Our city's street-cleansing department can no longer fill its night and early shifts on pavements and squares. We invite tenders for a driverless, battery-powered pavement sweeper that works a round alone; a depot hand empties and charges it.

1. Supply: 100 machines a year, all alike.
2. Sweep at least 1.3 m wide in one pass, at 1 m/s or more: grit, leaves, drinks cans and half-litre bottles, up to 70 mm thick.
3. There is no water on the round. Dust must stay in the machine.
4. Hold at least 60 litres and 75 kg of sweepings. It is emptied by hand, with no single lift above 25 kg.
5. In work, no more than 1.65 m wide, 1.6 m long and 1.25 m high. Empty mass: 350 kg.
6. Climb slopes of 6° fully laden, and stand on them with the power off.
7. Our depots service 48 V equipment and have 58 V, 30 A DC charging outlets. Average draw in work: no more than 2 kW. One charge must last 1.5 hours of sweeping.
8. It works among pedestrians. It must stop within 0.6 m from full speed on level dry paving, notice a kerb's edge before a wheel drops over it, and have emergency stops within reach from behind and from one side.
9. Touching a bollard or kerb at working speed must neither damage what sweeps the edge nor end the round.
10. A dead machine must roll freely and be towed by rope.
11. It works outdoors all year, in rain and dust.
12. Rolling bearings must have published standard sizes, so that we can tender spares openly. One person must be able to change what sweeps and what catches the dust, with hand tools.

## Design

**Picking up a bottle on 2 kW**

The pick-up settles most of the layout. Suction alone would be simple, but a 150 mm duct at 40 m/s moves 0.7 m³/s, and at 5 kPa that is 3.5 kW of air power. It breaks the 2 kW limit. So I sweep mechanically and use air only for dust.

A roller, 280 mm in diameter and 700 long, turns at 600 rpm. Its tips run at 8.8 m/s and throw litter over a baffle 380 mm high into a bin behind. The sill in front is 100 mm up, so a 70 mm bottle passes; the rubber flap there is slit into fingers that litter pushes aside. Two side brushes of 520 mm, centred 468 mm from the middle, bring the width over their tips to 2 × (468 + 260) = 1,456 mm and overlap the roller by 142 mm on each side.

A 150 W fan draws air from the bin through a filter above it, and a vibration motor shakes the filter clean.

**Keeping the middle free for the bin**

Two driven rear wheels would grip best on a slope. But a wheel drive of the needed size reaches 227 mm inboard of its rim. With rims at ±450 mm that leaves 446 mm between the drives instead of the present 716 mm bay, and the bin shrinks from 68 to about 40 litres. So one front wheel drives and steers, and two plain wheels stand beside the bin.

The bin is a drawer on telescopic slides with 440 mm of travel. One big container is out, since 75 kg can't be lifted. Three tubs would carry 25 kg of litter each before their own weight. Four would carry 18.75 kg each, but they would hold 17 litres, and one brim-full of wet sand would weigh more than 30 kg; nobody goes along on the round to stop short of that. So eight stand in two rows. Each carries 9.4 kg and weighs 1 kg: about 10.4 kg a lift. Heaped with wet sand to the top of its sides, 10.4 litres at 2 kg each, it weighs about 22 kg. All eight then hold 167 kg, or 187 with tubs and drawer, so the slides are rated at 200.

**What 473 kg asks of one wheel**

My tally of the parts gives about 398 kg empty, so 473 kg laden, or 4.64 kN. On 6° the slope pulls 485 N, and rolling at 2 % adds 93 N. At the tyre's 150 mm radius that is 87 N m. An 800 W motor with a 40:1 planetary gearbox gives 94 N m rated and 240 peak, at 75 rpm or 1.18 m/s. A spring brake of 50 N m sits on each rear hub; the two alone hold 100 / 0.15 = 667 N.

For steering, 1.6 kN on a contact patch 100 mm across, with friction 0.8, takes about 43 N m on the spot. A 400 W servo through 25:1 and a 4:1 gear pair gives 100 N m. At the 200 N m peak the module 2 teeth carry 2.5 kN over 20 mm of face, about 195 MPa at the root, so gear and pinion are C45.

The fork has a single leg, which lets the drive pass through it while the tyre stays under the steering axis. I take a kerb strike as 10 kN at the axle, twice the laden weight. The lower bearing's seat is 280 mm above that: 2,800 N m on a 50 mm stem with a 20 mm bore gives 234 MPa; normalised C45 bar thick enough for the stem's flange yields at 275. The notch at the seat's shoulder still has to be worked out for repeated strikes. The leg, 15 mm of S355, comes to about 230 MPa when the strike is 20° off square; that estimate needs a load test. The drive's two cables, 10 and 6 mm thick, go down the stem's bore, so steering only twists them.

The two main rails are 40 × 60 × 2.5 tube. With all the weight midway along the 716 mm wheelbase they bend with 53 MPa, against a yield of 235. What a kerb strike puts into the cross members and their welds isn't worked out yet.

**Brushes that yield**

At full speed the laden machine carries 329 J, and a rigid side arm would put that into its links. Instead each arm hangs on an upright post 121 mm ahead of the brush and 156 mm inboard, so a push from the front or the side folds it back and in by 34°. A 250 N gas spring at 65 mm holds it out with 16 N m; about 104 N at the disc's front overcomes that. The spring's damping brings the arm back gently.

Two parallel links keep the brush level while an actuator across their diagonal lifts it. About 8 kg hangs there, which takes roughly 200 N of the actuator's 500. A 30 mm slot in the rod's eye lets the brush ride up 68 mm over bumps without the motor. Pressed down with 50 N at friction 0.3, the bristles ask 3.8 N m of a gear motor rated at 5.5.

The roller hangs on two trailing arms and has the same slotted lift. Arms, motor and roller weigh 23 kg and ask at most 44 N m; 500 N on a 140 mm lever gives 70. An 800 W motor drives the roller through a 4:1 toothed belt with 12 N m.

**People and kerbs**

Two lidars on the front corners see ahead and along both sides. A safety radar behind the black face has fields that shrink with speed, and a safety relay cuts every drive and closes all three brakes. With 0.2 s of delay and 2.6 m/s², a stop from 1.18 m/s takes 0.24 + 0.27 = 0.5 m. A depth camera looks at the ground ahead of the front wheel, and five downward sensors guard the wheels. Stop buttons sit twice at the rear and once on the right.

**Folded steel for a hundred a year**

Shaped panels would need a forming tool each for only 100 sets. I cut and fold DC01 sheet, 1.5 mm for the skin and 2 for the bumper, and weld the seams. That asks for flat facets, straight creases and corners split into separate pieces. The chassis is sawn tube and laser-cut plate, MIG welded. Axles, hubs and spindles are turned, the gears hobbed. Motors, slides, sensors, bearings and the 80 Ah lithium iron phosphate battery are bought.

Assembly starts with the coated chassis, then steering and drive, bin, rear wheels, side arms and roller. Battery, electronics boxes, filter and fan go on the deck, then body frame and panels, and the side brushes last. Cables to the arms, lifts and lid hang in loops. The roller leaves through a hatch on the right, and the filter slides out behind the tail door once its cover is off and four knobs under the lid have let it down.

**Check against the brief**

1. 100 a year: no sheet-metal piece needs a forming tool of its own, but the hours of welding and assembly have yet to be planned.
2. Speed 1.18 m/s: met in the open. Along a wall: missed, as the radar's fields allow only 0.6. That takes a narrower field for full speed, or the buyer's consent, which I have yet to ask for. Width: 1,456 mm over the tips, but each side brush leans 3° forward, so its outermost tips stand about 14 mm off the ground until it is pressed down. It takes some 5 mm of press to touch the ground over 1.3 m: to be tested. Bottles clear the sill, but behind it the roller's tips run 38 mm from the tunnel's wall, so the bristles must bend 32 mm to carry one up. That, what the front wheel and its fork do to one in their track, and the throw into the bin, are to be tested.
3. Dry sweeping: met. Dust retention: to be tested.
4. 68 litres: met. 75 kg at about 10.4 kg a lift: met, and a tub heaped with wet sand weighs about 22 kg. A bin full of that holds 167 kg, far over the rated load: the brakes still hold the machine on 6°, 667 N against 579, but a climb asks about 104 N m of a drive rated at 94. Bottles can come to lie across the walls between tubs, so how the tubs fill is to be tested.
5. 1,456 wide, 1,429 long and 1,106 mm high: met. Mass: missed, about 398 kg against 350. Before release I have to ask the buyer whether 398 kg will do; if not, 48 kg must come off first. Aluminium of the same thickness saves about 40 of the skin's 60 kg, and 19 of the 29 kg in bin drawer, filter hood and electronics boxes; whether it is stiff enough is to be tested. The model still has steel there.
6. Standing: met, 667 N against 485. Climbing: 94 N m rated against 87 leaves little for the brushes' drag. At its rated 12 N m the roller alone pulls back with 86 N, which makes 100 N m: sweeping up a long 6° slope needs a stronger drive, or the roller lifted. Torque and grip are to be tested. Only the front tyre pulls, and I expect it to slip at about 10° laden on dry paving, sooner on wet.
7. 48 V and the charging outlets: met. The draw is about 1.8 kW on the level, to be tested; a full climb takes more than 2 kW for as long as it lasts. 3.84 kWh gives 1.9 hours at 2 kW, or 1.5 with a fifth held back: to be tested with the draw.
8. Stop buttons: met. The 0.5 m stop and kerb detection: to be tested. The contact edge is only 8 mm deep, so near obstacles the machine must creep at 0.02 m/s. Still open: the radar's slower fields are 1.1 m wide and leave 0.18 m of brush uncovered on each side, and in reverse only sonars and a camera watch the way. Both need safety-rated sensing before release.
9. Yielding: to be tested. The arms don't give way to a push from behind, so reversing is held to 0.15 m/s.
10. Towing: each brake has a release screw, and the tail has two eyes. The front wheel still turns its gearbox and motor, so how freely it rolls is to be tested; how to straighten it once the servo is dead is to be worked out.
11. Weather: to be tested.
12. Rolling bearings: met at the rear wheels, roller and steering; those inside the bought drives are to be confirmed with their makers. Roller and filter, 4.1 and 1.8 kg, can be changed by one person; reaching the side brush's screw from below is to be tried. The filter cassette has a special rim and rib, so its spares are tied to this machine.

design.py (build123d, millimetres) builds the pieces and their assembly, and ends with product, the parts list, where each made piece names the folder of its shop programs. Its other words: bodies: what moves as one, the first standing still; joins: how the copies of a body hold; joints: a tree, each at 0 in the pose drawn; stops: copies that meet at the end of a range; loops: pins that close a linkage; couples: gears, screws, belts and cables; rolls: how it runs on the floor; cables: drawn only; order: each copy with the way it comes from, and how far; show: about six seconds of the product at work; along: threaded on before the wire is fixed; carries: the load of its use; yearly: how many are made in a year; spec: the ratings, loads, sizes and flows of such a product; drives: what moves each axis; tools: tool points with their payload; tolerances: datums, sizes and fits that matter, by piece. Part 1 of 7:

FILE: design.py
"""Driverless pavement sweeper on three wheels: two side brushes, an overthrow roller, a bin, a filter and a fan.

z is up, y runs to the rear from the bumper's face, +x is the machine's left side.
Body panels and chassis plates share the machine's own datum; all other pieces stand about their own axes.
"""

import math
from collections import defaultdict
from contextlib import contextmanager
from functools import cache

from build123d import *


X, Y, Z = Vector(1, 0, 0), Vector(0, 1, 0), Vector(0, 0, 1)
SIDES = {"left": 1, "right": -1}
BASE = (Align.CENTER, Align.CENTER, Align.MIN)
PITCH = {3: 0.5, 4: 0.7, 5: 0.8, 6: 1, 8: 1.25, 10: 1.5, 12: 1.75, 16: 2}  # ISO 261, coarse
CLEAR = {3: 3.4, 4: 4.5, 5: 5.5, 6: 6.6, 8: 9, 10: 11, 12: 12.3, 16: 16.5, 22: 22.3}  # clearance holes, ISO 273; panel holes
CLINCH_HOLE, STANDOFF_HOLE, STUD_HOLE = {4: 5.4, 5: 6.4, 6: 8.7}, 4.2, 4  # for clinch nuts, M3 clinch standoffs and 4 mm clinch studs
SINK = 12  # countersink for ISO 10642 M5


def sin(degrees):
    return math.sin(math.radians(degrees))


def cos(degrees):
    return math.cos(math.radians(degrees))


def tan(degrees):
    return math.tan(math.radians(degrees))


def ring(count, diameter, start=0):
    """Points on a pitch circle."""
    return [(diameter / 2 * cos(start + 360 * k / count), diameter / 2 * sin(start + 360 * k / count)) for k in range(count)]


def corners(wide, long, x=0, y=0):
    """The four corners of a rectangle about (x, y), anticlockwise."""
    return [(x + i * wide / 2, y + j * long / 2) for i, j in ((-1, -1), (1, -1), (1, 1), (-1, 1))]


# Skin, measured on the inside of the sheet
# Cut edges that lie open to a hand are brushed or tumbled to a round of 0.2 to 0.5 before coating, and are drawn square
SKIN, BUMPER_T, GLASS_T = 1.5, 2, 3  # panels, bumper, acrylic
BAND_X, BAND_NOSE_X = 500, 378  # half widths of the lower band and of its front
SHELL_X, SHELL_NOSE_X, FACE_X = 450, 322, 303  # half widths of the upper shell, of its front and of the black face
NOSE_Y, BROW_Y, REAR_Y = 45, 335, 1305
CORNER_ANGLE = 42  # corner facets to the front, in plan
SKIRT_Z, TAIL_Z, CHIN_Z, CREASE_Z, BAND_Z, WAIST_Z = 156, 197, 250, 322, 490, 533
CORNER_Z, BROW_Z, EAVE_Z, ROOF_Z = 905, 975, 984, 1042
CHIN_IN = 16  # tuck of the lowest facets
NOTCH_Y = (298, 418)  # the skirt steps down behind the side brush
ARCH_R, ARCH_Z = 172, 160
SKIRT_END_X = 466  # inner edge of the plate that closes a skirt at the rear
BAND_CORNER_Y = (BAND_X - BAND_NOSE_X) * tan(CORNER_ANGLE)
SHELL_CORNER_Y = NOSE_Y + (SHELL_X - SHELL_NOSE_X) * tan(CORNER_ANGLE)
CHIN_CORNER_Y = BAND_CORNER_Y + CHIN_IN / cos(CORNER_ANGLE)
CHIN_NOSE_X = BAND_X - (CHIN_CORNER_Y - CHIN_IN) / tan(CORNER_ANGLE)
EAVE_Y = SHELL_CORNER_Y + (BROW_Y - NOSE_Y) * (EAVE_Z - CORNER_Z) / (ROOF_Z - CORNER_Z)
SHELL_Z = WAIST_Z + 2 * SKIN
FLANGE_X, FLANGE_Y = 412, 85  # inner edges of the waist flanges
GUTTER_X, GUTTER_Y, GUTTER_Z = 280, 372, 1018  # rain gutter round the lid
SIDE_SCREWS = [(430, y) for y in (290, 490, 868, 1215)]  # shell and band to deck, from below, between wheels, stays and belt guard
NOSE_SCREWS = [(x, 68) for x in (-220, 0, 220)]
HATCH_Y, HATCH_Z, HATCH_LAP, HATCH_T = (505, 930), 330, 20, 3  # roller hatch in the right skirt, open into the wheel arch
HATCH_SCREWS = [(HATCH_Y[0] - 10, SKIRT_Z + 20), *((y, HATCH_Z + 10) for y in (HATCH_Y[0] - 10, sum(HATCH_Y) / 2, HATCH_Y[1] + 10))]
STAY_T, STAY_BACK, STAY_FOOT, STAY_Z = 3, 18, 30, 300  # stays from the chassis to the lower band: sheet, offset from the stud, foot, height of a skirt's studs
STAY_Y = {"left": (450, 864, 1215), "right": (450, 1215)}  # the studs of the skirts that they hold
BUMPER_STUDS = [(x, 356) for x in (-90, 90)]
STAY_HOLE, STAY_GAP = 9, 2  # each stud snaps into a grommet, whose flange lies between panel and stay
TAB_STUD, TAB_H, TAB_LEG = (130, 345), 30, 34  # a skirt's front stud, in a tab on the bumper's corner
RIB, RIB_T, RIB_L, RIB_Y, RIB_Z = 20, 3, 290, 530, SKIRT_Z + 4  # angles that stiffen the left skirt
BROW = Plane((0, NOSE_Y, BROW_Z), X, Vector(0, BROW_Z - ROOF_Z, BROW_Y - NOSE_Y))
CHIN = Plane((0, 0, CREASE_Z), X, Vector(0, CHIN_Z - CREASE_Z, -CHIN_IN))

# What the skin carries
LIGHT_W, LIGHT_H, LIGHT_Z = 570, 98, 802
WINDOW_W, WINDOW_H = 554, 88  # behind the mask
PATTERN_COUNT, PATTERN_PITCH, PATTERN_R, PATTERN_ARC, PATTERN_SLOT = (12, 2), 46, 19, 44, 3.5
LED_BOARD, LED_BOARD_X, LED_HOLES, LED_STAND, LED_PLUG = (275, 124), 142.5, corners(250, 108), 12, (-120, 0)
BOARD_T = 1.6
STRIP_X, EDGE_X, EDGE_W, EDGE_H = 367, 371, 12, 8  # lamp strip and safety edge
STRIP_STUDS = [(x, CREASE_Z + 9) for x in (-270, -90, 90, 270)]
EDGE_LEAD = (-345, CREASE_Z + 9)
LAMPS = [(s * x, -37) for s in (1, -1) for x in (235, 275, 315)]  # on the chin's plane
BUMPER_SONARS = [(x, 356) for x in (-315, 0, 315)]
SKIRT_SONARS = [(576, 420), (967, 420)]
SIDE_SONARS = [(670, 596), (670, 900), (1205, 900)]
NOSE_CAMERAS, SIDE_CAMERA = [(0, 937), (100, 937)], (337, 945)
LIDAR_D, LIDAR_H, LIDAR_Z = 103, 72, 798  # 16-beam puck
LIDAR_ALONG, LIDAR_OUT = 109, 81  # on the corner facet, from its front edge
FACET = Plane((SHELL_NOSE_X, NOSE_Y, LIDAR_Z), (cos(CORNER_ANGLE), sin(CORNER_ANGLE), 0), (sin(CORNER_ANGLE), -cos(CORNER_ANGLE), 0))
PAD_L, PAD_H, PAD_T, PAD_START = 160, 152, 3, 4  # the outrigger's plate
FAIRING_X, FAIRING_H, FAIRING_T = (FACE_X + 1, 345, 402), (146, 100), 2
SHELF_D, SHELF_T, SHELF_TAIL, SHELF_GAP, SHELF_RECESS = 112, 14, 70, 70, 2
SHELF_SCREWS = corners(44, SHELF_GAP + SHELF_T, LIDAR_ALONG)
SHELF_REACH = LIDAR_OUT - SKIN - PAD_T
LIDAR_LEAD_Z = -25
DOME_D, DOME_H, DOME_Y, DOME_Z, DOME_BASE_D = 98, 56, 278, 1050, 92
DOME_ALONG = (DOME_Y - NOSE_Y + (SKIN + GLASS_T) * -BROW.z_dir.Y) / BROW.z_dir.Z
DOME_SEAL = (76, 86, 3, 2)  # bore, outside, free thickness and groove
DOME_SCREWS = [(33 * cos(a), DOME_ALONG + 33 * sin(a)) for a in (10, 170, 270)]
ROUTER, ROUTER_Y, PUCK_D, PUCK_H, PUCK_Y = (170, 130, 24), 930, 80, 20, 600
ROUTER_SCREWS, LID_GLAND = [(-60, ROUTER_Y), (60, ROUTER_Y)], (195, 1245)
STOP_BUTTONS, CHARGE_SOCKET = [(-330, 880), (330, 880)], (-330, 760)  # on the rear panel
SIDE_STOP = (400, 900)  # a third stop button, on the right side
CONTROLS = {"Buzzer": (-330, 945), "Reset button": (260, 945), "Key switch": (320, 945), "Charge gauge": (380, 945)}  # on the rear panel
REAR_SONARS, REAR_CAMERA, DOOR_SWITCH = [(x, 725) for x in (-390, 0, 390)], (0, 960), (390, 620)
DROP_TAB, FRONT_DROP = (36, 48, 3), (35, 68)  # a drop sensor looks straight down 252 ahead of the front wheel
SKIRT_DROPS, SKIRT_DROP_Z = (490, 1255), 410  # and one 546 ahead of each rear wheel and one 219 behind it, from tabs in the skirts
RADAR, RADAR_Z, RADAR_HOLES = (100, 60, 36), 620, corners(120, 50)  # looks through the black face
GROUND_CAMERA_Z, GROUND_CAMERA_DIP = 697, 45  # through the black face, which passes infrared, it sees the ground 0.6 to 1.8 m ahead of the front wheel, 1.4 m wide or more
VENT_Z, INLET_X, OUTLET_X, SHELL_FAN = 775, -190, 290, (120, 25, 105)  # cooling air of the shell; its fan's side, depth and screws
VISOR_W, VISOR_OUT, VISOR_Z = 150, 28, (705, 838, 850, 865)  # keeps rain out of a grille
INLET_FILTER, INLET_MAT, INLET_SCREWS = (200, 150, 28), (7, 15), corners(216, 110)  # louvred holder before the shell's fan; its mat's stand-off and thickness

# Lid and tail door
LID_X, LID_Y, LID_DEEP, LID_HINGE_X, LID_LATCH_Y = 316, 342, 18.5, 200, 398
LID_PULL, LID_PULL_Y = (96, 40, 22), 455  # finger pocket
SEAL_T = 6  # sponge tape under the lid and round the bin, squeezed to 4
DOOR_Z, DOOR_Y, DOOR_DEEP = 686, 1338.5, 30.5
DOOR_HINGE_Z, DOOR_LATCH = (250, 440), (395, 335)
BRACE_W, BRACE_DEEP, BRACE_T = 54, 24, 3  # channel across the door, behind its latch
HINGE_L, HINGE_LEAF, HINGE_T, HINGE_HOLES = 60, 20, 2, (12, 20)  # holes: off the pin, along it
LID_KNUCKLE, DOOR_KNUCKLE = 4, 7  # radii; the door's hold a friction clutch
LID_HINGE_Z = GUTTER_Z + SKIN
LATCH_CAM, LATCH_SQUARE, CAM_T, CAM_W, CAM_RAMP = 45, 8, 4, 30, 3
T_HANDLE = (80, 14, 32)  # length, thickness and height
STRUT_L, STRUT_STROKE, STRUT_PIN, STRUT_EYE, STRUT_BOSS, LUG_T = 385, 150, 8, 10, 8, 4  # gas spring 8/18
STRUT_LOW, STRUT_HIGH = (1180, 1000), (939, 1015)  # its pins (y, z)

# Chassis
DECK_T, DECK_X, DECK_Y = 3, 446, 50
TUBE_W, TUBE_H, TUBE_WALL = 40, 60, 2.5
TUBE_TOP = WAIST_Z - DECK_T
TUBE_LOW = TUBE_TOP - TUBE_H
BAY_X, BAY_END, SILL_Z, SIDE_T, WALL_T = 358, 1295, 60, 3, 2  # between the side plates
TAIL_RISE, BAY_LOW = 1150, 76  # the side plates rise from there to the bay's underside, so that the tail clears a ramp of 16 degrees
SEAL_Y = REAR_Y - 4  # deck, filter hood and fan duct end here, against their seals
TOW_Y, TOW_W, TOW_OUT, TOW_T, TOW_HOLE = 1258, 64, 38, 8, 28  # towing and lashing eyes
RAIL_X, RAIL_Y, CROSS_Y = BAY_X - TUBE_W / 2, 90, (110, 220, 420, 770)
TUNNEL = [(562, 100), (562, 205), (655, 345), (760, 445), (760, TUBE_LOW)]  # front wall of the roller's tunnel; a can or a bottle passes under it
BAFFLE_Y, BAFFLE_Z, BAFFLE_X = 914, 380, 330  # outside the tubs it goes on up to the rails
POST, POST_WALL = 25, 2  # square tube of the body frame
DOOR_POST_X, DOOR_POST_Y, DOOR_POST_Z = SHELL_X + SKIN - POST / 2, 1290.5, 210
HOOP_X, HOOP_Y, HOOP_Z = 397.5, (470, 1215), 988
FOOT_T, FOOT_HOLES = 4, (-28, 28)
ANGLE, ANGLE_T, ANGLE_X, ANGLE_Y, ANGLE_L = 30, 5, 278, 835, 900  # top rails
GUTTER_SCREWS = [(ANGLE_X + 17, ANGLE_Y + y) for y in (-400, -135, 135, 400)]
DECK_GLANDS = {  # place and thread of each gland that takes a cable down through the deck
    "left brush": (150, 165, 12), "right brush": (-150, 165, 12), "edge": (-60, 165, 12), "lamps": (-30, 165, 12), "sonars": (0, 165, 12),
    "roller": (144, 469, 16), "left lift": (80, 481, 12), "roller lift": (110, 481, 12), "right lift": (-80, 481, 12),
    "left brake": (383, 1036, 12), "right brake": (-383, 1036, 12),
}
TIE_H, RAIL_TIES, BEAM_TIE_X, LID_TIES = 10, (165, 262), 115, (-195, (750, 1150))  # cable ties: height of the cable, and their places
LIFT_TIE_X, PAD_TIE_Z = 100, 400
GROMMET_HOLE, GROMMET_BORE = 40, 32

# Wheels
TYRE_D, TYRE_W, RIM_D, RIM_OFFSET, RIM_T = 300, 90, 200, 10, 4
AXLE_Z, FRONT_Y, AXLE_Y, TRACK_X = TYRE_D / 2, 320, 1036, 440
WHEEL_PILOT, WHEEL_BOLTS = 62, ring(4, 98, 45)
AXLE_PAD_T, AXLE_PAD_W, AXLE_SCREWS, AXLE_PILOT = 12, 128, ring(4, 66, 45), 25
AXLE_X = BAY_X + SIDE_T + AXLE_PAD_T
HUB_START, HUB_BEARINGS, HUB_END = 20, (32, 65), 91  # along the stub axle, from its flange's back
HUB_FLANGE = TRACK_X + RIM_OFFSET - AXLE_X
HUB_CAP_D, HUB_CAP_H = 46, 23
HUB_MOUTH, HUB_LIP, HUB_CAP_BEAD, HUB_CAP_SPIGOT, HUB_CAP_WALL = 43, 3, 0.5, 8, 1.5  # the cap's bead snaps behind a lip in the hub's mouth
B6205, B6204, BALL_D = (25, 52, 15, 33.6), (20, 47, 14, 28.6), 7.9  # bore, outside, width, inner ring; their balls
# A spring brake of 50 N m on each rear hub: the two hold 667 N at the tyres, and 8 degrees pull the full machine with 645 N
HUB_BRAKE_D, HUB_BRAKE_L, HUB_BRAKE_SCREWS, HUB_BRAKE_PINS = 165, 56, ring(4, 145, 45), ring(2, 98, 90)  # two dowels in the hub's flange drive its disc

# Steering and drive
FORK_T, FORK_W, FORK_X, FORK_Z, CROWN_T = 15, 164, -58, 380, 20  # inside of leg and crown; a 10 kN kerb strike 20 degrees off square bends the leg with 230 MPa
DRIVE_RATIO, DRIVE_D, DRIVE_SCREWS = 40, 110, ring(6, 138, 0)
STEM_D, STEM_BORE, STEM_Z, STEM_FLANGE, STEM_SCREWS = 35, 20, FORK_Z + CROWN_T, 104, ring(4, 80, 45)
TAPER_D, TAPER_T = 72, 18.25  # 30207, the upper bearing
LOW_BORE, LOW_D, LOW_T, STEM_LAND = 50, 80, 20, 60  # 32010, the lower one, and the land of its seal: a 10 kN kerb strike bends the stem here with 235 MPa
K6, G6, F7 = 0.012, -0.014, -0.04  # on a shaft's diameter: under a ring that turns, under a ring that slides on, in a hub
MOTOR_KEYWAY = 5.07  # DIN 6885 sliding fit, 5 D10: each hub slides over its motor shaft's 5 h9 key by hand
N7, P7 = -0.014, -0.03  # on a bore's diameter: a ball bearing's seat, a cup's seat
LOW_CONE_Z, HIGH_CUP_Z = 430, 502  # backs of the lower cone and the upper cup
HEAD_Z, HEAD_D, HEAD_FLANGE, HEAD_SCREWS = (416, 545), 100, 136, ring(6, 118, 30)
HEAD_PLATE, HEAD_PLATE_T = (270, 270), 8
GEAR_MODULE, GEAR_TEETH, PINION_TEETH, GEAR_FACE, GEAR_Z, BACKLASH = 2, 80, 20, 20, 556, 0.1
PINION_Y = GEAR_MODULE * (GEAR_TEETH + PINION_TEETH) / 2
BRIDGE_X, BRIDGE_Y, BRIDGE_Z, BRIDGE_T = 92, (-48, 140), 583, 4
BRIDGE_SCREWS, SERVO_SCREWS, ENCODER_SCREWS = corners(236, 140, 0, 46), ring(4, 52, 45), ring(2, 76)
STEER_RANGE, STOP_PEG = 80, (0, -64)  # the head of a screw under the gear meets one of two in the head plate 3 degrees past the range
STOP_SCREWS = [(s * 73 * cos(3.5), 73 * sin(3.5)) for s in SIDES.values()]
FORK_WINDOW_Z = 326

# Roller
ROLLER_D, ROLLER_L, ROLLER_Y, ROLLER_CORE, ROLLER_HEX = 280, 700, 740, 100, 22
ROLLER_Z = ROLLER_D / 2
PIVOT_Y, PIVOT_Z, PIVOT_D, PIVOT_SCREWS = 545, 262, 30, ring(2, 16)
PIVOT_DOWELS, DOWEL_D, DOWEL_L, DOWEL_TIGHT, DOWEL_SLIP = ring(2, 20, 90), 6, 20, 5.98, 6.02  # pressed into both arms, they clock them to the cross shaft, ISO 2338
ARM_X, ARM_T = 384, 8
ARM_END = (ROLLER_Y - PIVOT_Y, ROLLER_Z - PIVOT_Z)
LEVER = (140 * cos(185), 140 * sin(185))  # the actuator's pin on the drive arm
CARTRIDGE_D, CARTRIDGE_L, CARTRIDGE_SCREWS = 88, 18, ring(3, 74, 90)
BELT_PITCH, BELT_W, BELT_TEETH, BELT_ANGLE, PULLEY_TEETH = 5, 25, 166, 127, (72, 18)  # HTD 5M
PULLEY_X, PULLEY_W = 398, BELT_W + 5
ROLLER_MOTOR_SCREWS, ROLLER_MOTOR_PILOT, MOTOR_SEAT_T = ring(4, 85, 45), 70, 3  # IEC 60072 flange FT85
GUARD_POSTS, GUARD_DEEP, GUARD_R = (110, 205), PULLEY_W + 20, 66
ROLLER_TRAVEL = (-46, 65)  # of its axis: half of the bristle wears away
ROLLER_DOOR_SCREWS = [(587, 120), (680, 302), (899, 290)]
FLAP_T, FLAP_GAP, CROSS_FLAP_Z, SIDE_FLAP_Z, CLAMP_W, CLAMP_T = 3, 4, 100, 70, 16, 3  # the flaps hang from screws at these heights
FRONT_FLAP_T, FRONT_FLAP_GAP, FRONT_FLAP_Z, FLAP_FINGERS = 1.5, 12, 122, 14  # slit into fingers that light litter pushes aside
CROSS_FLAP_SCREWS, SIDE_FLAP_SCREWS = (-300, -100, 100, 300), (-125, 0, 125)

# Side brushes
BRUSH_D, BRUSH_H, DISC_D, DISC_T, BRUSH_X, BRUSH_Y, BRUSH_TILT = 520, 127, 255, 22, 468, 195, 3
GEARHEAD_Z, GEARHEAD, GEARHEAD_OFFSET, GEARHEAD_SHAFT = 180, 90, 18, 15  # 5GU gearhead
GEARHEAD_SCREWS = corners(73.5, 73.5, -GEARHEAD_OFFSET)
BRUSH_HUB_D, BRUSH_HUB_Z, BRUSH_BOLTS = 115, (-39, -7), ring(3, 84, 0)
SHOE_T = 5  # the plate under the gearhead
LINK_L, LINK_W, LINK_H, LINK_WALL, LINK_DROP, LINK_SPACING = 240, 40, 30, 3, 40, 100
CARRIER_Z, CARRIER_EYE = 230, 41  # lower pin; the actuator's pin over it
ARM_ANGLE, CARRIER_AT = 70, (70, 105)  # the links trail outward and rearward from their post; the carrier's pin lies so far beyond the brush's shaft and inboard of it
LINK_RUN, HANGER_Z = math.sqrt(LINK_L**2 - LINK_DROP**2), CARRIER_Z + LINK_DROP
CHANNEL_W, CHANNEL_T, CHANNEL_BEND, CHANNEL_WEB, CHANNEL_LIP, PIN_D = 43, 5, 7.5, 25, 20, 10
PIN_HOLE, CLIP_GROOVE = PIN_D + 0.1, (8, 1.1)  # DIN 6799
SWING, SWING_Z, SWING_T, SWING_HUB_Z = 34, 462, 8, (410, 459.5)  # a kerb or post swings the disc 66 back and 94 in, until it lies within the skirt; underside of the arm's base
HANGER_TOP, SWING_STOP, SWING_STOP_ANGLE, SWING_WASHER_T = 450, 60, 180, 4  # a screw's head at that radius runs in a slot of the tail
SPRING_ARM, SPRING_ANGLE, SPRING_FITTED = 65, 100, 175
SPRING_L, SPRING_STROKE, SPRING_Z, SPRING_BOSS = 185, 50, HANGER_TOP - STRUT_EYE / 2, SWING_Z - HANGER_TOP  # gas spring 8/18
SPRING_PINS = [(SPRING_ARM * cos(SPRING_ANGLE) - along * sin(SPRING_ANGLE), SPRING_ARM * sin(SPRING_ANGLE) + along * cos(SPRING_ANGLE)) for along in (0, SPRING_FITTED)]  # on the arm and on its base

# Lifts: each brush hangs at one end of a slotted eye, and rides up over bumps on its own weight
ACTUATOR_L, ACTUATOR_STROKE, ACTUATOR_EYE, ACTUATOR_BOSS, ROD_D, ROD_STUD = 200, 75, 16, 20, 18, 10  # from the pin to the rod's shoulder, drawn in
FLOAT, FLOAT_START, FLOAT_W, FLOAT_T, FLOAT_BUSH = 30, 25, 26, 15, 12  # lost motion: 68 at a side brush, 45 at the roller
SIDE_STROKE, ROLLER_STROKE = (-30, 27), (-35, 40)  # a side brush lifts 68 and follows 68 of wear; the roller follows 45 and lifts 62
BOSS_HOLE = 12  # locates a welded boss
HANGER_EYE = CARRIER_Z + CARRIER_EYE + math.sqrt((ACTUATOR_L - SIDE_STROKE[0] + FLOAT_START + FLOAT) ** 2 - LINK_RUN**2)
LIFT_LUG = (PIVOT_Y + LEVER[0], PIVOT_Z + LEVER[1] + ACTUATOR_L - ROLLER_STROKE[0] + FLOAT_START)

# Bin: a drawer on telescopic slides, with eight tubs that lift out
SLIDE_H, SLIDE_T, SLIDE_L, SLIDE_STAGE, SLIDE_Y, SLIDE_Z, SLIDE_HOLES = 76, 19, 375, 220, 917, 125, (33, 208, 348)
SHIM_T, SHIM_H = 1.5, 24  # between drawer and slide; picked from 0.5 to 3 for the bay as welded and coated, so that each slide has 19 to 19.5
SLIDE_LEVER, SLIDE_LEVER_AT, SLIDE_LEVER_OUT = (3.4, 11, 120), (14.8, 14), 37  # frees the left slide, which locks shut and fully out; off the side plate and over the slide's middle
BIN_X, BIN_Y, BIN_Z, BIN_BACK = BAY_X - SLIDE_T - SHIM_T, (918, 1299), 84, (750, 70, 500)  # outside of the drawer, top of its floor
DRAWER_TOP, GUSSET_L, GUSSET_Z = 165, 140, 440
TUBS, TUB_W, TUB_L, TUB_LIP, TUB_H = [(x, y) for y in (-94, 94) for x in (-249, -83, 83, 249)], 164, 186, 291, 356  # 8.5 litres each to the lip, 68 in all; a tub weighs 10.4 kg at the rated load, and 22 heaped with wet sand
GRIP_D, GRIP_WALL, GRIPS = 20, 2, [(0, TUB_H - 20)]
BIN_BUFFER, BIN_BUFFERS = 30, [(s * 347, DOOR_LATCH[1]) for s in SIDES.values()]  # the door presses the bin onto its seal through these
HANDLE_D, HANDLE_W, HANDLE_OUT, HANDLE_R, HANDLE_Z = 10, 160, 30, 15, 240

# Filter and fan: the filter is a cassette that slides in on two rails behind the tail door, 4 clear of the ledge; four knobs then draw the rails up
FILTER_Y, FILTER_PACK, FILTER_HOLE, FILTER_RIB = 1087, (500, 350, 80), (480, 330), 60
FILTER_RIM, FILTER_LIFT, FILTER_RAIL_T = (3.5, 4), 6, 3  # a rim round the seal, as high as the rib, stops on the ledge when the seal is squeezed by a third
FILTER_RAIL, FILTER_RAIL_L = (-12, 3, 24, 25), 382  # from the cassette's lower edge: the rail's inner edge, upright, heel and step
FILTER_Z = WAIST_Z + FILTER_RAIL_T + FILTER_LIFT
LEDGE_Z, LEDGE_T, LEDGE_HOLE = FILTER_Z + FILTER_PACK[2] + FILTER_RIM[1], 4, (464, 314)  # the filter's seal presses on it from below
HOOD_W, HOOD_Y, HOOD_H, HOOD_FLANGE, HOOD_MOUTH = 560, 911, 170, 30, (504, LEDGE_Z - WAIST_Z)  # inside
HOOD_SCREWS = corners(HOOD_W + 34, 270, 0, 1095)
FILTER_KNOB_X, FILTER_KNOB_Y, FILTER_KNOB_PITCH, SLEEVE_D, SLEEVE_WALL, SLEEVE_L = 265, 1105, 260, 10, 1.5, 84  # each stud passes the clean air in a welded sleeve
FILTER_KNOBS = corners(2 * FILTER_KNOB_X, FILTER_KNOB_PITCH, 0, FILTER_KNOB_Y)
COVER_W, COVER_Z, COVER_LIP, COVER_TAPE = 560, (518, 644), 15, 25
COVER_KNOBS = [(s * (COVER_W - COVER_TAPE) / 2, sum(COVER_Z) / 2) for s in SIDES.values()]
SHAKER_X, SHAKER_SCREWS, SHAKER_LEAD, TONGUE_W = -160, ring(2, 70), (-200, 1190), 90
FAN_Y, IMPELLER_D, FAN_INLET, SCROLL_H = 1070, 220, 140, 80
SCROLL = [(40, SEAL_Y - FAN_Y), (40, 122), (-128, 122), (-128, -142), (158, -142), (158, SEAL_Y - FAN_Y)]  # about the fan's axis
SCROLL_RADII = (3, 120, 128, 145)
FAN_Z, DUCT_X, DUCT_W = WAIST_Z + HOOD_H + SKIN, (SCROLL[0][0] + SCROLL[-1][0]) / 2, SCROLL[-1][0] - SCROLL[0][0]
FAN_PLATE_SCREWS = corners(250, 250)
FAN_MOTOR_SCREWS, FAN_MOTOR_PILOT = ring(4, 65, 45), 50  # IEC 60072 flange FT65

# Electrics
BATTERY, BATTERY_Y = (350, 310, 240), 665
STRAP_FOOT, STRAP_W, STRAP_GAP, TRAY_H = 36, 60, 4, 25
STRAP_SCREWS = corners(36, BATTERY[1] + 2 * 26, 0, BATTERY_Y)
BOX, BOX_X, BOX_Y, BOX_T, BUFFER_H = (176, 676, 95), 290, 510, 2, 20  # inside of the power box and the computer box
BOX_Z = WAIST_Z + BUFFER_H + BOX_T
BOX_FEET, BOX_LID_SCREWS, BOX_LIP = corners(158, 650), corners(120, 702), 22
BOX_GROMMETS, BOX_GROMMET_Z = (-290, -170, -50), 40  # in the inner wall
BOX_FAN, BOX_FAN_Z = (80, 15, 71.5), 47  # in the front wall: side, depth and screws; the air leaves through the rear wall
CONTROLLER, CONTROLLER_AT, CONTROLLER_HOLES, CONTROLLER_STAND = (110, 160), (-22, -235), corners(100, 150), 12
CONTROLLER_PLUGS = {name: (38, 12 * k - 66) for k, name in enumerate(("lamps", "light band", "drivers", "lower sonars", "upper sonars", "encoder", "computer", "left lift", "right lift", "roller lift", "shaker", "supply"))}
CONTROLLER_PLUGS["relay"] = (-2, 44)  # out to the safety relay's contact and back, for lifts and shaker
UNIT_X, UNIT_FOOT, UNIT_PORT_Z, LANE_X = 25, 3, 18, 60  # units stand along the box's outer wall with their sockets to the cable lane
UNITS = {  # box, place along it, width, length, height, sockets
    "Brush driver": ("left", -262, 100, 110, 40, ("cooling", "right brush", "left brush", "can in", "can out", "fan", "supply")),
    "Traction driver": ("left", -132, 100, 130, 50, ("safe in", "motor", "brake", "can in", "can out", "supply", "safe out", "speed", "left brake", "right brake")),
    "Roller driver": ("left", 8, 100, 130, 50, ("safe in", "motor", "can in", "can out", "supply")),
    "Distribution block": ("left", 138, 100, 110, 36, ("servo", "brushes", "traction", "roller", "plus", "tap", "minus", "converters")),
    "Contactor": ("left", 232, 100, 62, 72, ("in", "out", "coil")),
    "Fuse holder": ("left", 294, 100, 52, 36, ("in", "tap", "out")),
    "Computer": ("right", -55, 100, 170, 58, ("cooling", "controller", "ground", "left lidar", "right lidar", "camera 0", "camera 1", "camera 2", "camera 3", "camera 4", "battery", "navigation", "safety", "router", "supply")),
    "Navigation unit": ("right", 68, 100, 56, 28, ("computer", "dome", "puck")),
    "Safety relay": ("right", 136, 100, 68, 70, ("edge", "controller", "speed", "supply", "coil", "stops", "radar", "steering", "computer", "safe", "door", "panel")),
    "Converter 24 V": ("right", 208, 100, 64, 38, ("controller", "relay", "loop", "in")),
    "Converter 12 V": ("right", 280, 100, 64, 38, ("out", "cooling", "in")),
}
SOCKET_PITCH, SOCKET_ROW = 8, 26  # sockets that would lie closer go on in a second row
ISOLATOR_AT, ISOLATOR_SCREWS = (372, 902), ring(2, 56, 90)
ISOLATOR = 70

# Fasteners: head diameter, head height, key or spanner
CAP_HEAD = {3: (5.5, 3, 2.5), 4: (7, 4, 3), 5: (8.5, 5, 4), 6: (10, 6, 5), 8: (13, 8, 6), 10: (16, 10, 8), 12: (18, 12, 10)}  # ISO 4762
BUTTON_HEAD = {4: (7.6, 2.2, 2.5), 5: (9.5, 2.75, 3), 6: (10.5, 3.3, 4)}  # ISO 7380
FLANGE_HEAD = {5: (11.8, 5.4, 8), 6: (14.2, 6.6, 10), 8: (18, 8.1, 13), 10: (22.3, 9.2, 15)}  # DIN 6921


# ---------------------------------------------------------------- features that the pieces share


def place(point, z=Z, x=None):
    """A frame at that point, with its z along the given way."""
    return (Plane(Vector(point), z_dir=z) if x is None else Plane(Vector(point), x_dir=x, z_dir=z)).location


def outline(points, plane=Plane.XY):
    """A flat outline, anticlockwise; a third number rounds that corner."""
    with BuildSketch() as sketch:
        Polygon(*[p[:2] for p in points], align=None)
        for u, v, radius in (p for p in points if len(p) > 2):
            fillet(sketch.vertices().sort_by_distance((u, v, 0))[0], radius)
    face = sketch.sketch.face()
    return plane * (face if face.normal_at().Z > 0 else -face)


def plate(wide, long, radius, x=0, y=0, plane=Plane.XY):
    """A rectangle with round corners."""
    return outline([(*p, radius) for p in corners(wide, long, x, y)], plane)


def hull(*circles):
    """The outline drawn tight round circles (x, y, radius), given anticlockwise."""
    runs = []
    for (x0, y0, r0), (x1, y1, r1) in zip(circles, circles[1:] + circles[:1]):
        out = math.degrees(math.atan2(y1 - y0, x1 - x0) - math.acos((r0 - r1) / math.hypot(x1 - x0, y1 - y0)))
        runs.append(((x0 + r0 * cos(out), y0 + r0 * sin(out)), (x1 + r1 * cos(out), y1 + r1 * sin(out))))
    edges = []
    for (a, b), (c, _) in zip(runs, runs[1:] + runs[:1]):
        edges += [Edge.make_line(a, b), Edge.make_tangent_arc(b, Vector(b) - Vector(a), c)]
    return Face(Wire(edges))


def half_section(*points):
    """Half the section of a round piece, as (radius, z); a third number chamfers that corner."""
    path = []
    for before, point, after in zip(points[-1:] + points[:-1], points, points[1:] + points[:1]):
        here = Vector(point[0], 0, point[1])
        path += [here + (Vector(p[0], 0, p[1]) - here).normalized() * point[2] for p in (before, after)] if len(point) > 2 else [here]
    return Face(Wire.make_polygon(path))


def sleeve(bore, outside, long, start=0, edge=0):
    """Half the section of a plain ring."""
    cut = (edge,) if edge else ()
    return half_section((bore / 2, start, *cut), (outside / 2, start, *cut), (outside / 2, start + long, *cut), (bore / 2, start + long, *cut))


def holes(points, diameter, plane=Plane.XY, reach=15):
    """Holes square to a plane, as far as reach to each side of it."""
    add([Solid.make_cylinder(diameter / 2, 2 * reach, Plane(plane.from_local_coords((u, v, -reach)), plane.x_dir, plane.z_dir)) for u, v in points], mode=Mode.SUBTRACT)


def window(face, reach=15):
    """Cuts an outline through the sheet that it lies on."""
    extrude(face, amount=reach, both=True, mode=Mode.SUBTRACT)


def at_x(x):
    """The upright plane along the machine: its points are (y, z)."""
    return Plane.YZ.offset(x)


def at_y(y):
    """The upright plane across the machine: its points are (x, z)."""
    return Plane.XZ.offset(-y)


def at_z(z):
    return Plane.XY.offset(z)


def strips(first, second):
    """The facets between two matching lines of corners."""
    return [[first[k], first[k + 1], second[k + 1], second[k]] for k in range(len(first) - 1)]


def across(section, x0, x1):
    """The facets of a section (y, z) that runs from x0 to x1."""
    return strips([(x0, *p) for p in section], [(x1, *p) for p in section])


def tray(points, deep, z=0, gap=0.4):
    """The facets of a floor with a wall on each edge."""
    # The walls stop short of each other; these corner seams are welded shut before coating, and are drawn open
    floor = [Vector(x, y, z) for x, y in points]
    walls = []
    for a, b in zip(floor, floor[1:] + floor[:1]):
        step = (b - a).normalized() * gap
        walls.append([a + step, b - step, b - step + Z * deep, a + step + Z * deep])
    return [floor, *walls]


def folded(thick, side, facets, radius=None):
    """Folded sheet. The facets outline one of its faces, and the metal lies toward side of the first; a facet is bent off the earlier one whose edge it shares."""
    facets = [[Vector(p) for p in facet] for facet in facets]
    radii = radius if isinstance(radius, tuple) else (radius or thick,) * len(facets)

    def edges(facet):
        return list(zip(facet, facet[1:] + facet[:1]))

    def normal(facet):
        return sum((a.cross(b) for a, b in edges(facet)), Vector()).normalized()

    def shared(j):
        for i in range(j):
            for m, (a, b) in enumerate(edges(facets[i])):
                way = (b - a).normalized()
                for n, ends in enumerate(edges(facets[j])):
                    low, high = sorted((p - a).dot(way) for p in ends)
                    if all((p - a).cross(way).length < 1e-4 for p in ends) and min(high, (b - a).length) - max(low, 0) > thick:
                        return i, m, n, way

    if normal(facets[0]).dot(side) < 0:
        facets[0].reverse()
    setbacks, bends = [[0] * len(facet) for facet in facets], []
    for j in range(1, len(facets)):
        i, m, n, way = shared(j)
        if (edges(facets[j])[n][1] - facets[j][n]).dot(way) > 0:
            facets[j].reverse()
            i, m, n, way = shared(j)
        up, turned = normal(facets[i]), normal(facets[j])
        centre = -radii[j - 1] if turned.dot(way.cross(up)) > 0 else radii[j - 1] + thick
        setbacks[i][m] = setbacks[j][n] = abs(centre) * tan(up.get_angle(turned) / 2)
        bends.append((i, m, j, n, way, up, turned, centre))
    flats = []
    for facet, back in zip(facets, setbacks):
        inward = [normal(facet).cross(b - a).normalized() for a, b in edges(facet)]
        lean = [inward[k - 1].dot(inward[k]) for k in range(len(facet))]
        flats.append([p + (inward[k - 1] * (back[k - 1] - c * back[k]) + inward[k] * (back[k] - c * back[k - 1])) / (1 - c * c) for k, (p, c) in enumerate(zip(facet, lean))])
    solids = [Solid.extrude(Face(Wire.make_polygon(flat)), normal(flat) * thick) for flat in flats]
    for i, m, j, n, way, up, turned, centre in bends:
        start, end = edges(flats[i])[m]
        high, low = ((p - start).dot(way) for p in edges(flats[j])[n])
        a, b = start + way * max(low, 0), start + way * min(high, (end - start).length)
        solids.append(Solid.revolve(Face(Wire.make_polygon([a, b, b + up * thick, a + up * thick])), up.get_angle(turned), Axis(a + up * centre, up.cross(turned))))
    return solids[0].fuse(*solids[1:], tol=1e-5).clean()


def box_section(wide, high, wall):
    """The section of a cold-formed hollow tube, EN 10219."""
    with BuildSketch() as section:
        RectangleRounded(wide, high, 2 * wall)
        RectangleRounded(wide - 2 * wall, high - 2 * wall, wall, mode=Mode.SUBTRACT)
    return section.sketch


def angle_section(leg, thick):
    """The section of an equal angle, with its legs toward +x and +y."""
    return outline([(0, 0), (leg, 0), (leg, thick), (thick, thick), (thick, leg), (0, leg)])


def keyed_bore(bore, key, deep):
    """A bore with its keyway toward +x, DIN 6885."""
    with BuildSketch() as section:
        Circle(bore / 2)
        Rectangle(bore / 2 + deep, key, align=(Align.MIN, Align.CENTER))
    return section.sketch


def key_outline(long, wide, x, z):
    """A round-ended key on the +x side of a shaft, DIN 6885."""
    with BuildSketch(Plane((x, 0, z), Z, X)) as key:
        SlotOverall(long, wide)
    return key.sketch


def keyseat(shaft, key, deep, long, z):
    extrude(key_outline(long, key, shaft / 2 - deep, z), amount=2 * deep, mode=Mode.SUBTRACT)


def hexagon(flats, z=0):
    with BuildSketch(at_z(z)) as section:
        RegularPolygon(flats / 2, 6, major_radius=False)
    return section.sketch


def involute(teeth):
    """The outline of a 20 degree spur gear, with a tooth on +x."""
    pitch = GEAR_MODULE * teeth / 2
    base, tip, root, fillet_r = pitch * cos(20), pitch + GEAR_MODULE, pitch - 1.25 * GEAR_MODULE, 0.3 * GEAR_MODULE
    start = max(base, root + fillet_r)

    def half(radius):
        press = math.acos(base / radius)
        return math.degrees((math.pi * GEAR_MODULE / 2 - BACKLASH) / (2 * pitch) + tan(20) - math.radians(20) - math.tan(press) + press)

    def point(radius, angle):
        return radius * cos(angle), radius * sin(angle)

    foot, edges = half(start) + math.degrees(fillet_r / root), []
    for k in range(teeth):
        mid = 360 * k / teeth
        for s in (-1, 1):
            edges.append(Edge.make_three_point_arc(*(point(r, mid + s * half(r)) for r in (start, pitch, tip))))
            edges.append(Edge.make_tangent_arc(point(start, mid + s * half(start)), -Vector(point(1, mid + s * half(start))), point(root, mid + s * foot)))
        edges.append(Edge.make_three_point_arc(*(point(tip, mid + s * half(tip)) for s in (-1, 0, 1))))
        edges.append(Edge.make_three_point_arc(*(point(root, mid + a) for a in (foot, 180 / teeth, 360 / teeth - foot))))
    return Face(Wire(edges))


def open_slots(points, toward, plane):
    """Slots for M6 screws that run out of a flange's edge, so that the panel slides off the loosened screws."""
    for x, y in points:
        window(plane * hull((x, y, CLEAR[8] / 2), (x + 25 * toward.X, y + 25 * toward.Y, CLEAR[8] / 2)), 4)


def grille(plane, u, v, long, wide, pitch, count):
    """Level slots, one above the other, about a point of an upright sheet."""
    with BuildSketch(plane) as slots:
        with Locations((u, v)):
            with GridLocations(0, pitch, 1, count):
                SlotOverall(long, wide)
    return slots.sketch


def fan_screws(fan, u=0, v=0):
    return corners(fan[2], fan[2], u, v)


def mirrored(piece):
    """The same piece for the right side."""
    with BuildPart() as other:
        add(piece)
        mirror(about=Plane.YZ, mode=Mode.REPLACE)
    return other.part


# ---------------------------------------------------------------- lower band


@cache
def make_bumper():
    edge = [(BAND_NOSE_X, 0, CREASE_Z), (BAND_NOSE_X, 0, BAND_Z), (SHELL_NOSE_X, NOSE_Y, WAIST_Z), (SHELL_NOSE_X, FLANGE_Y, WAIST_Z)]
    with BuildPart() as bumper:
        add(folded(BUMPER_T, -Y, strips([(-x, y, z) for x, y, z in edge], edge)))
        holes(BUMPER_SONARS, CLEAR[16], at_y(0))
        holes(STRIP_STUDS + BUMPER_STUDS, STUD_HOLE, at_y(0))  # flush studs
        holes([EDGE_LEAD], 6, at_y(0))
        open_slots(NOSE_SCREWS, Y, at_z(WAIST_Z))
    return bumper.part


@cache
def make_left_bumper_corner():
    front = [(CHIN_NOSE_X, CHIN_IN, CHIN_Z), (BAND_NOSE_X, 0, CREASE_Z), (BAND_NOSE_X, 0, BAND_Z), (SHELL_NOSE_X, NOSE_Y, WAIST_Z)]
    side = [(BAND_X, CHIN_CORNER_Y, CHIN_Z), (BAND_X, BAND_CORNER_Y, CREASE_Z), (BAND_X, BAND_CORNER_Y, BAND_Z), (SHELL_X, SHELL_CORNER_Y, WAIST_Z)]
    with BuildPart() as corner:
        add(folded(BUMPER_T, X, strips(front, side)))
    return corner.part


@cache
def make_right_bumper_corner():
    return mirrored(make_left_bumper_corner())


@cache
def make_lamp_strip():
    with BuildPart() as strip:
        add(folded(SKIN, Y, across([(0, CREASE_Z + 18), (0, CREASE_Z), (CHIN_IN, CHIN_Z), (CHIN_IN + 20, CHIN_Z)], -STRIP_X, STRIP_X)))
        holes(LAMPS, CLEAR[10], CHIN, 5)
        holes(STRIP_STUDS, CLEAR[4], at_y(0))
        holes([EDGE_LEAD], 7, at_y(0))
    return strip.part


@cache
def make_left_skirt():
    side = [(BAND_CORNER_Y, BAND_Z), (BAND_CORNER_Y, CREASE_Z), (CHIN_CORNER_Y, CHIN_Z), (NOTCH_Y[0], CHIN_Z), (NOTCH_Y[1], SKIRT_Z), (AXLE_Y, SKIRT_Z), (AXLE_Y, TAIL_Z), (REAR_Y, TAIL_Z), (REAR_Y, BAND_Z)]
    shoulder = [(BAND_X, BAND_CORNER_Y, BAND_Z), (BAND_X, REAR_Y, BAND_Z), (SHELL_X, REAR_Y, WAIST_Z), (SHELL_X, SHELL_CORNER_Y, WAIST_Z)]
    flange = [(x, y, WAIST_Z) for x, y in ((SHELL_X, SHELL_CORNER_Y), (SHELL_X, REAR_Y), (FLANGE_X, REAR_Y), (FLANGE_X, SHELL_CORNER_Y))]
    with BuildPart() as skirt:
        add(folded(SKIN, X, [[(BAND_X, *p) for p in side], shoulder, flange]))
        holes([(AXLE_Y, ARCH_Z)], 2 * ARCH_R, at_x(BAND_X))
        holes(SKIRT_SONARS, CLEAR[16], at_x(BAND_X))
        holes([TAB_STUD, *((y, STAY_Z) for y in STAY_Y["left"])], STUD_HOLE, at_x(BAND_X))  # flush studs
        open_slots(SIDE_SCREWS, -X, at_z(WAIST_Z))
    return skirt.part


@cache
def make_right_skirt():
    with BuildPart() as skirt:
        add(mirrored(make_left_skirt()))
        window(plate(HATCH_Y[1] - HATCH_Y[0], 2 * (HATCH_Z - SKIRT_Z), 10, sum(HATCH_Y) / 2, SKIRT_Z, at_x(-BAND_X)))  # the roller comes out here
        holes(HATCH_SCREWS, CLINCH_HOLE[4], at_x(-BAND_X))
    return skirt.part


@cache
def make_skirt_end():
    rise = (BAND_X - SKIRT_END_X) * (WAIST_Z - BAND_Z) / (BAND_X - SHELL_X)
    with BuildPart() as end:
        extrude(outline([(SKIRT_END_X, TAIL_Z, 5), (BAND_X, TAIL_Z), (BAND_X, BAND_Z, 2), (SKIRT_END_X, BAND_Z + rise)], at_y(0)), amount=SKIN / 2, both=True)
    return end.part


@cache
def make_roller_hatch():
    high = HATCH_Z + HATCH_LAP - SKIRT_Z
    with BuildPart() as hatch:
        extrude(plate(HATCH_Y[1] - HATCH_Y[0] + 2 * HATCH_LAP, high, 8, sum(HATCH_Y) / 2, SKIRT_Z + high / 2, at_x(0)), amount=HATCH_T)
        holes([(AXLE_Y, ARCH_Z)], 2 * ARCH_R, at_x(0))
        holes(HATCH_SCREWS, CLEAR[4], at_x(0))
    return hatch.part


@cache
def make_skirt_rib():
    with BuildPart() as rib:
        extrude(angle_section(RIB, RIB_T), amount=RIB_L / 2, both=True)
    return rib.part


@cache
def make_corner_tab():
    x, y = BAND_X - STAY_GAP, BAND_CORNER_Y - STAY_GAP * tan(CORNER_ANGLE)
    plan = [(x, y + TAB_LEG), (x, y), (x - TAB_LEG * cos(CORNER_ANGLE), y - TAB_LEG * sin(CORNER_ANGLE))]
    with BuildPart() as tab:
        add(folded(STAY_T, -X, strips(*([(*p, s * TAB_H / 2) for p in plan] for s in (1, -1)))))
        holes([(TAB_STUD[0], 0)], STAY_HOLE, at_x(x), 4)
    return tab.part

@cache
def make_skirt_stay():
    root, out, low, high = BAY_X + SIDE_T, BAND_X - STAY_GAP, STAY_Z - 20, STAY_Z + 35
    web = [(root, TUBE_TOP), (DECK_X, TUBE_TOP), (DECK_X, STAY_Z + 100), (out - 12, high), (out, high), (out, low), (out - 35, low), (root + 12, TUBE_LOW + 2), (root, TUBE_LOW + 2)]
    foot = [(out, y, z) for y, z in corners(STAY_FOOT, high - low, STAY_FOOT / 2 - STAY_BACK, (low + high) / 2)]
    with BuildPart() as stay:
        add(folded(STAY_T, Y, [[(x, -STAY_BACK, z) for x, z in web], foot]))
        holes([(0, STAY_Z)], STAY_HOLE, at_x(out), 4)
    return stay.part


@cache
def make_bumper_stay():
    stud, front, back = BUMPER_STUDS[0][1], CROSS_Y[0] - TUBE_W / 2, CROSS_Y[0] + TUBE_W / 2
    low, high = stud - 13, stud + 13
    web = [(STAY_GAP, low), (STAY_GAP, high), (STAY_GAP + 12, high), (DECK_Y + 2, TUBE_LOW), (DECK_Y + 2, TUBE_TOP), (front, TUBE_TOP), (front, TUBE_LOW), (back, TUBE_LOW), (50, low)]
    foot = [(x, STAY_GAP, z) for x, z in corners(STAY_FOOT, high - low, STAY_FOOT / 2 - STAY_BACK, stud)]
    ear = [(x, y, TUBE_TOP) for x, y in corners(STAY_FOOT, front - DECK_Y - 2, STAY_FOOT / 2 - STAY_BACK, (front + DECK_Y + 2) / 2)]  # welded under the deck
    with BuildPart() as stay:
        add(folded(STAY_T, X, [[(-STAY_BACK, y, z) for y, z in web], foot, ear]))
        holes([(0, stud)], STAY_HOLE, at_y(STAY_GAP), 4)
    return stay.part


# ---------------------------------------------------------------- upper shell


@cache
def make_left_side_panel():
    side = [(SHELL_X, y, z) for y, z in ((SHELL_CORNER_Y, SHELL_Z), (REAR_Y, SHELL_Z), (REAR_Y, EAVE_Z), (EAVE_Y, EAVE_Z), (SHELL_CORNER_Y, CORNER_Z))]
    roof = [(SHELL_X, EAVE_Y, EAVE_Z), (SHELL_X, REAR_Y, EAVE_Z), (SHELL_NOSE_X, REAR_Y, ROOF_Z), (SHELL_NOSE_X, BROW_Y, ROOF_Z)]
    gutter = [(SHELL_NOSE_X, ROOF_Z), (SHELL_NOSE_X, GUTTER_Z), (GUTTER_X, GUTTER_Z)]
    flange = [(x, y, SHELL_Z) for x, y in ((SHELL_X, SHELL_CORNER_Y + 3), (SHELL_X, REAR_Y), (FLANGE_X, REAR_Y), (FLANGE_X, SHELL_CORNER_Y + 3))]
    with BuildPart() as panel:
        add(folded(SKIN, X, [side, roof, *strips([(x, BROW_Y + SKIN, z) for x, z in gutter], [(x, REAR_Y, z) for x, z in gutter]), flange]))
        holes([*SIDE_SONARS, SIDE_CAMERA], CLEAR[16], at_x(SHELL_X))
        holes(SIDE_SCREWS, CLINCH_HOLE[6], at_z(SHELL_Z))
        holes(GUTTER_SCREWS, CLEAR[5], at_z(GUTTER_Z))
    return panel.part


@cache
def make_right_side_panel():
    with BuildPart() as panel:
        add(mirrored(make_left_side_panel()))
        holes([SIDE_STOP], CLEAR[22], at_x(-SHELL_X))
    return panel.part


@cache
def make_gutter_end():  # shuts the corner between the gutters of nose and side panel
    step = GUTTER_Z + 2 * SKIN
    with BuildPart() as end:
        extrude(outline([(GUTTER_X, GUTTER_Z), (SHELL_NOSE_X, GUTTER_Z), (SHELL_NOSE_X, ROOF_Z), (FACE_X, ROOF_Z), (FACE_X, step), (GUTTER_X, step)], at_y(0)), amount=SKIN / 2, both=True)
    return end.part


@cache
def make_left_corner_panel():
    plan = [(FACE_X, NOSE_Y), (SHELL_NOSE_X, NOSE_Y), (SHELL_X, SHELL_CORNER_Y)]
    with BuildPart() as panel:
        add(folded(SKIN, -Y, strips([(*p, SHELL_Z) for p in plan], [(*p, CORNER_Z) for p in plan])))
        holes(SHELF_SCREWS, CLEAR[6], FACET)
        holes([(LIDAR_ALONG, LIDAR_LEAD_Z)], CLEAR[12], FACET)
    return panel.part


@cache
def make_right_corner_panel():
    return mirrored(make_left_corner_panel())


@cache
def make_left_corner_cap():
    low = [(SHELL_X, SHELL_CORNER_Y, CORNER_Z), (SHELL_NOSE_X, NOSE_Y, CORNER_Z), (FACE_X, NOSE_Y, CORNER_Z)]
    high = [(SHELL_X, EAVE_Y, EAVE_Z), (SHELL_NOSE_X, BROW_Y, ROOF_Z), (FACE_X, BROW_Y, ROOF_Z)]
    with BuildPart() as cap:
        add(folded(SKIN, Z, strips(low, high)))
    return cap.part


@cache
def make_right_corner_cap():
    return mirrored(make_left_corner_cap())


@cache
def make_nose_cheek():
    run, tip = BROW_Y - NOSE_Y, 0.93
    seat = CORNER_Z + SKIN * math.hypot(run, ROOF_Z - CORNER_Z) / run
    with BuildPart() as cheek:
        extrude(outline([(NOSE_Y, seat), (NOSE_Y + tip * run, seat + tip * (ROOF_Z - CORNER_Z)), (NOSE_Y + tip * run, BROW_Z + tip * (ROOF_Z - BROW_Z)), (NOSE_Y, BROW_Z)], at_x(0)), amount=SKIN)
    return cheek.part


LED_SCREWS = [(s * LED_BOARD_X + x, LIGHT_Z + z) for s in SIDES.values() for x, z in LED_HOLES]
RADAR_SCREWS = [(x, level + z) for level in (RADAR_Z, GROUND_CAMERA_Z) for x, z in RADAR_HOLES]  # the ground camera has the same flange


@cache
def make_nose():
    low = WAIST_Z + BUMPER_T + SKIN
    with BuildPart() as nose:
        add(folded(SKIN, -Y, [
            *across([(NOSE_Y, low), (NOSE_Y, BROW_Z), (BROW_Y, ROOF_Z)], -FACE_X, FACE_X),
            *across([(BROW_Y, ROOF_Z), (BROW_Y, GUTTER_Z)], -FACE_X, FACE_X),  # gutter
            *across([(BROW_Y, GUTTER_Z), (GUTTER_Y, GUTTER_Z)], -GUTTER_X, GUTTER_X),
            *across([(NOSE_Y, low), (FLANGE_Y, low)], -FACE_X, FACE_X)]))
        window(plate(WINDOW_W, WINDOW_H, 3, 0, LIGHT_Z, at_y(NOSE_Y)))
        for level in (RADAR_Z, GROUND_CAMERA_Z):
            window(plate(RADAR[0] + 4, RADAR[1] + 4, 6, 0, level, at_y(NOSE_Y)))
        holes(LED_SCREWS + RADAR_SCREWS, STANDOFF_HOLE, at_y(NOSE_Y))
        holes(NOSE_CAMERAS, CLEAR[16], at_y(NOSE_Y))
        holes([(0, DOME_ALONG)], 40, BROW, 6)
        holes(DOME_SCREWS, CLEAR[4], BROW, 6)
        holes(NOSE_SCREWS, CLINCH_HOLE[6], at_z(low))
    return nose.part


def hinge_holes(middles, pin, leaf):
    """Where the screws of one leaf (+1 or -1) of each hinge lie: along the pin, across it."""
    return [(middle + i * HINGE_HOLES[1], pin + leaf * HINGE_HOLES[0]) for middle in middles for i in (-1, 1)]


@cache
def make_rear_panel():
    half = [(SHELL_X, SHELL_Z), (SHELL_X, EAVE_Z), (SHELL_NOSE_X, ROOF_Z), (SHELL_NOSE_X, GUTTER_Z)]
    wall, face = [(x, REAR_Y, z) for x, z in half + [(-x, z) for x, z in half[::-1]]], at_y(REAR_Y)
    with BuildPart() as panel:
        add(folded(SKIN, Y, [wall, *across([(REAR_Y, GUTTER_Z), (REAR_Y - 20, GUTTER_Z)], -GUTTER_X, GUTTER_X)]))
        window(plate(COVER_W + 8, COVER_Z[1] - COVER_Z[0] + 8, 4, 0, sum(COVER_Z) / 2, face))  # round the filter's cover
        holes([*STOP_BUTTONS, CHARGE_SOCKET, *CONTROLS.values()], CLEAR[22], face)
        holes([*REAR_SONARS, REAR_CAMERA, DOOR_SWITCH], CLEAR[16], face)
        holes(hinge_holes((-LID_HINGE_X, LID_HINGE_X), LID_HINGE_Z, -1) + fan_screws(SHELL_FAN, INLET_X, VENT_Z), CLINCH_HOLE[4], face, 4)
        holes([(INLET_X + x, VENT_Z + z) for x, z in INLET_SCREWS], CLINCH_HOLE[4], face, 4)
        window(grille(face, DUCT_X, FAN_Z + SCROLL_H / 2, DUCT_W - 12, 9.5, 12, 6))  # the dust fan's outlet
        for x in (INLET_X, OUTLET_X):
            window(grille(face, x, VENT_Z, 92, 8, 11, 9))
    return panel.part


@cache
def make_rain_visor():
    low, eave, root, top = VISOR_Z
    with BuildPart() as visor:
        add(folded(SKIN, Y, across([(VISOR_OUT, low), (VISOR_OUT, eave), (0, root), (0, top)], -VISOR_W / 2, VISOR_W / 2)))
    return visor.part


@cache
def make_face_panel():
    low, high = SHELL_Z + 1, BROW_Z
    with BuildPart() as face:
        extrude(plate(2 * FACE_X, high - low, 1, 0, (low + high) / 2, at_y(NOSE_Y - SKIN)), amount=GLASS_T)
        window(plate(LIGHT_W + 1, LIGHT_H + 1, 4.5, 0, LIGHT_Z, at_y(NOSE_Y)))
        holes(NOSE_CAMERAS, 17, at_y(NOSE_Y))
    return face.part


@cache
def make_brow_panel():
    start, end = -4, math.hypot(BROW_Y - NOSE_Y, ROOF_Z - BROW_Z) - 1
    with BuildPart() as brow:
        extrude(plate(2 * FACE_X, end - start, 1, 0, (start + end) / 2), amount=GLASS_T)
        holes([(0, DOME_ALONG)], 40)
        holes(DOME_SCREWS, CLEAR[5])
    return brow.part


@cache
def make_light_mask():
    with BuildPart() as mask:
        with BuildSketch():
            RectangleRounded(LIGHT_W, LIGHT_H, 4)
            dash = SlotArc(Edge.make_circle(PATTERN_R, start_angle=-PATTERN_ARC / 2, end_angle=PATTERN_ARC / 2), PATTERN_SLOT, mode=Mode.PRIVATE)
            with GridLocations(PATTERN_PITCH, PATTERN_PITCH, *PATTERN_COUNT):
                with PolarLocations(0, 4, 45):
                    add(dash, mode=Mode.SUBTRACT)
        extrude(amount=GLASS_T)
    return mask.part


@cache
def make_diffuser():  # it has room at both ends to grow in the sun
    with BuildPart() as diffuser:
        extrude(plate(WINDOW_W - 4, WINDOW_H - 1, 2.5), amount=GLASS_T)
    return diffuser.part


@cache
def make_led_board():
    with BuildPart() as board:
        Box(*LED_BOARD, BOARD_T, align=BASE)
        holes(LED_HOLES, 3.2)
    return board.part


@cache
def make_outrigger_plate():
    with BuildPart() as pad:
        extrude(plate(PAD_L, PAD_H, 10, PAD_START + PAD_L / 2), amount=PAD_T)
        holes(SHELF_SCREWS, CLEAR[6])
        holes([(LIDAR_ALONG, s * LIDAR_LEAD_Z) for s in SIDES.values()], CLEAR[12])  # for the lead's gland, on either corner
    return pad.part


@cache
def make_outrigger_fairing():
    (x0, x1, x2), (root, tip), front = FAIRING_X, FAIRING_H, NOSE_Y - SKIN

    def pad_y(x):
        return NOSE_Y + (x - SHELL_NOSE_X) * tan(CORNER_ANGLE) - (SKIN + PAD_T) / cos(CORNER_ANGLE)

    cheek = [(x, front, z / 2) for x, z in ((x0, -root), (x1, -root), (x2, -tip), (x2, tip), (x1, root), (x0, root))]
    wings = [[(x1, front, s * root / 2), (x2, front, s * tip / 2), (x2, pad_y(x2), s * tip / 2), (x1, pad_y(x1), s * root / 2)] for s in (1, -1)]
    with BuildPart() as fairing:
        add(folded(FAIRING_T, -Y, [cheek, *wings]))
    return fairing.part


@cache
def make_lidar_shelf():
    with BuildPart() as shelf:
        with BuildSketch() as plan:
            Circle(SHELF_D / 2)
            Rectangle(SHELF_TAIL, SHELF_REACH, align=(Align.CENTER, Align.MIN))
            fillet(plan.vertices().filter_by_position(Axis.Y, 1, SHELF_REACH - 1), 10)
        extrude(amount=SHELF_T)
        holes([(0, 0)], LIDAR_D + 1, at_z(SHELF_T), SHELF_RECESS)  # centres the lidar
        holes([(0, 0)], CLEAR[6])
        holes([(u - LIDAR_ALONG, SHELF_T / 2) for u, _ in SHELF_SCREWS[:2]], 6, at_y(SHELF_REACH), 18)  # M6
    return shelf.part


@cache
def make_dome_base():
    seat = Plane(BROW.offset(SKIN + GLASS_T).origin - Vector(0, DOME_Y, DOME_Z), X, BROW.z_dir)
    with BuildPart() as base:
        Cylinder(DOME_BASE_D / 2, 40, align=(Align.CENTER, Align.CENTER, Align.MAX))
        split(bisect_by=seat, keep=Keep.TOP)
        holes([(0, 0)], 44, at_z(-34), 30)  # room for the antenna's nut
        holes([(0, 0)], 17)
        holes(DOME_SCREWS, 2.8, seat, 11)
        with BuildSketch(seat):  # the seal's groove
            with Locations((0, DOME_ALONG)):
                Circle(DOME_SEAL[1] / 2 + 0.5)
                Circle(DOME_SEAL[0] / 2 - 0.5, mode=Mode.SUBTRACT)
        extrude(amount=DOME_SEAL[3], mode=Mode.SUBTRACT)
    return base.part
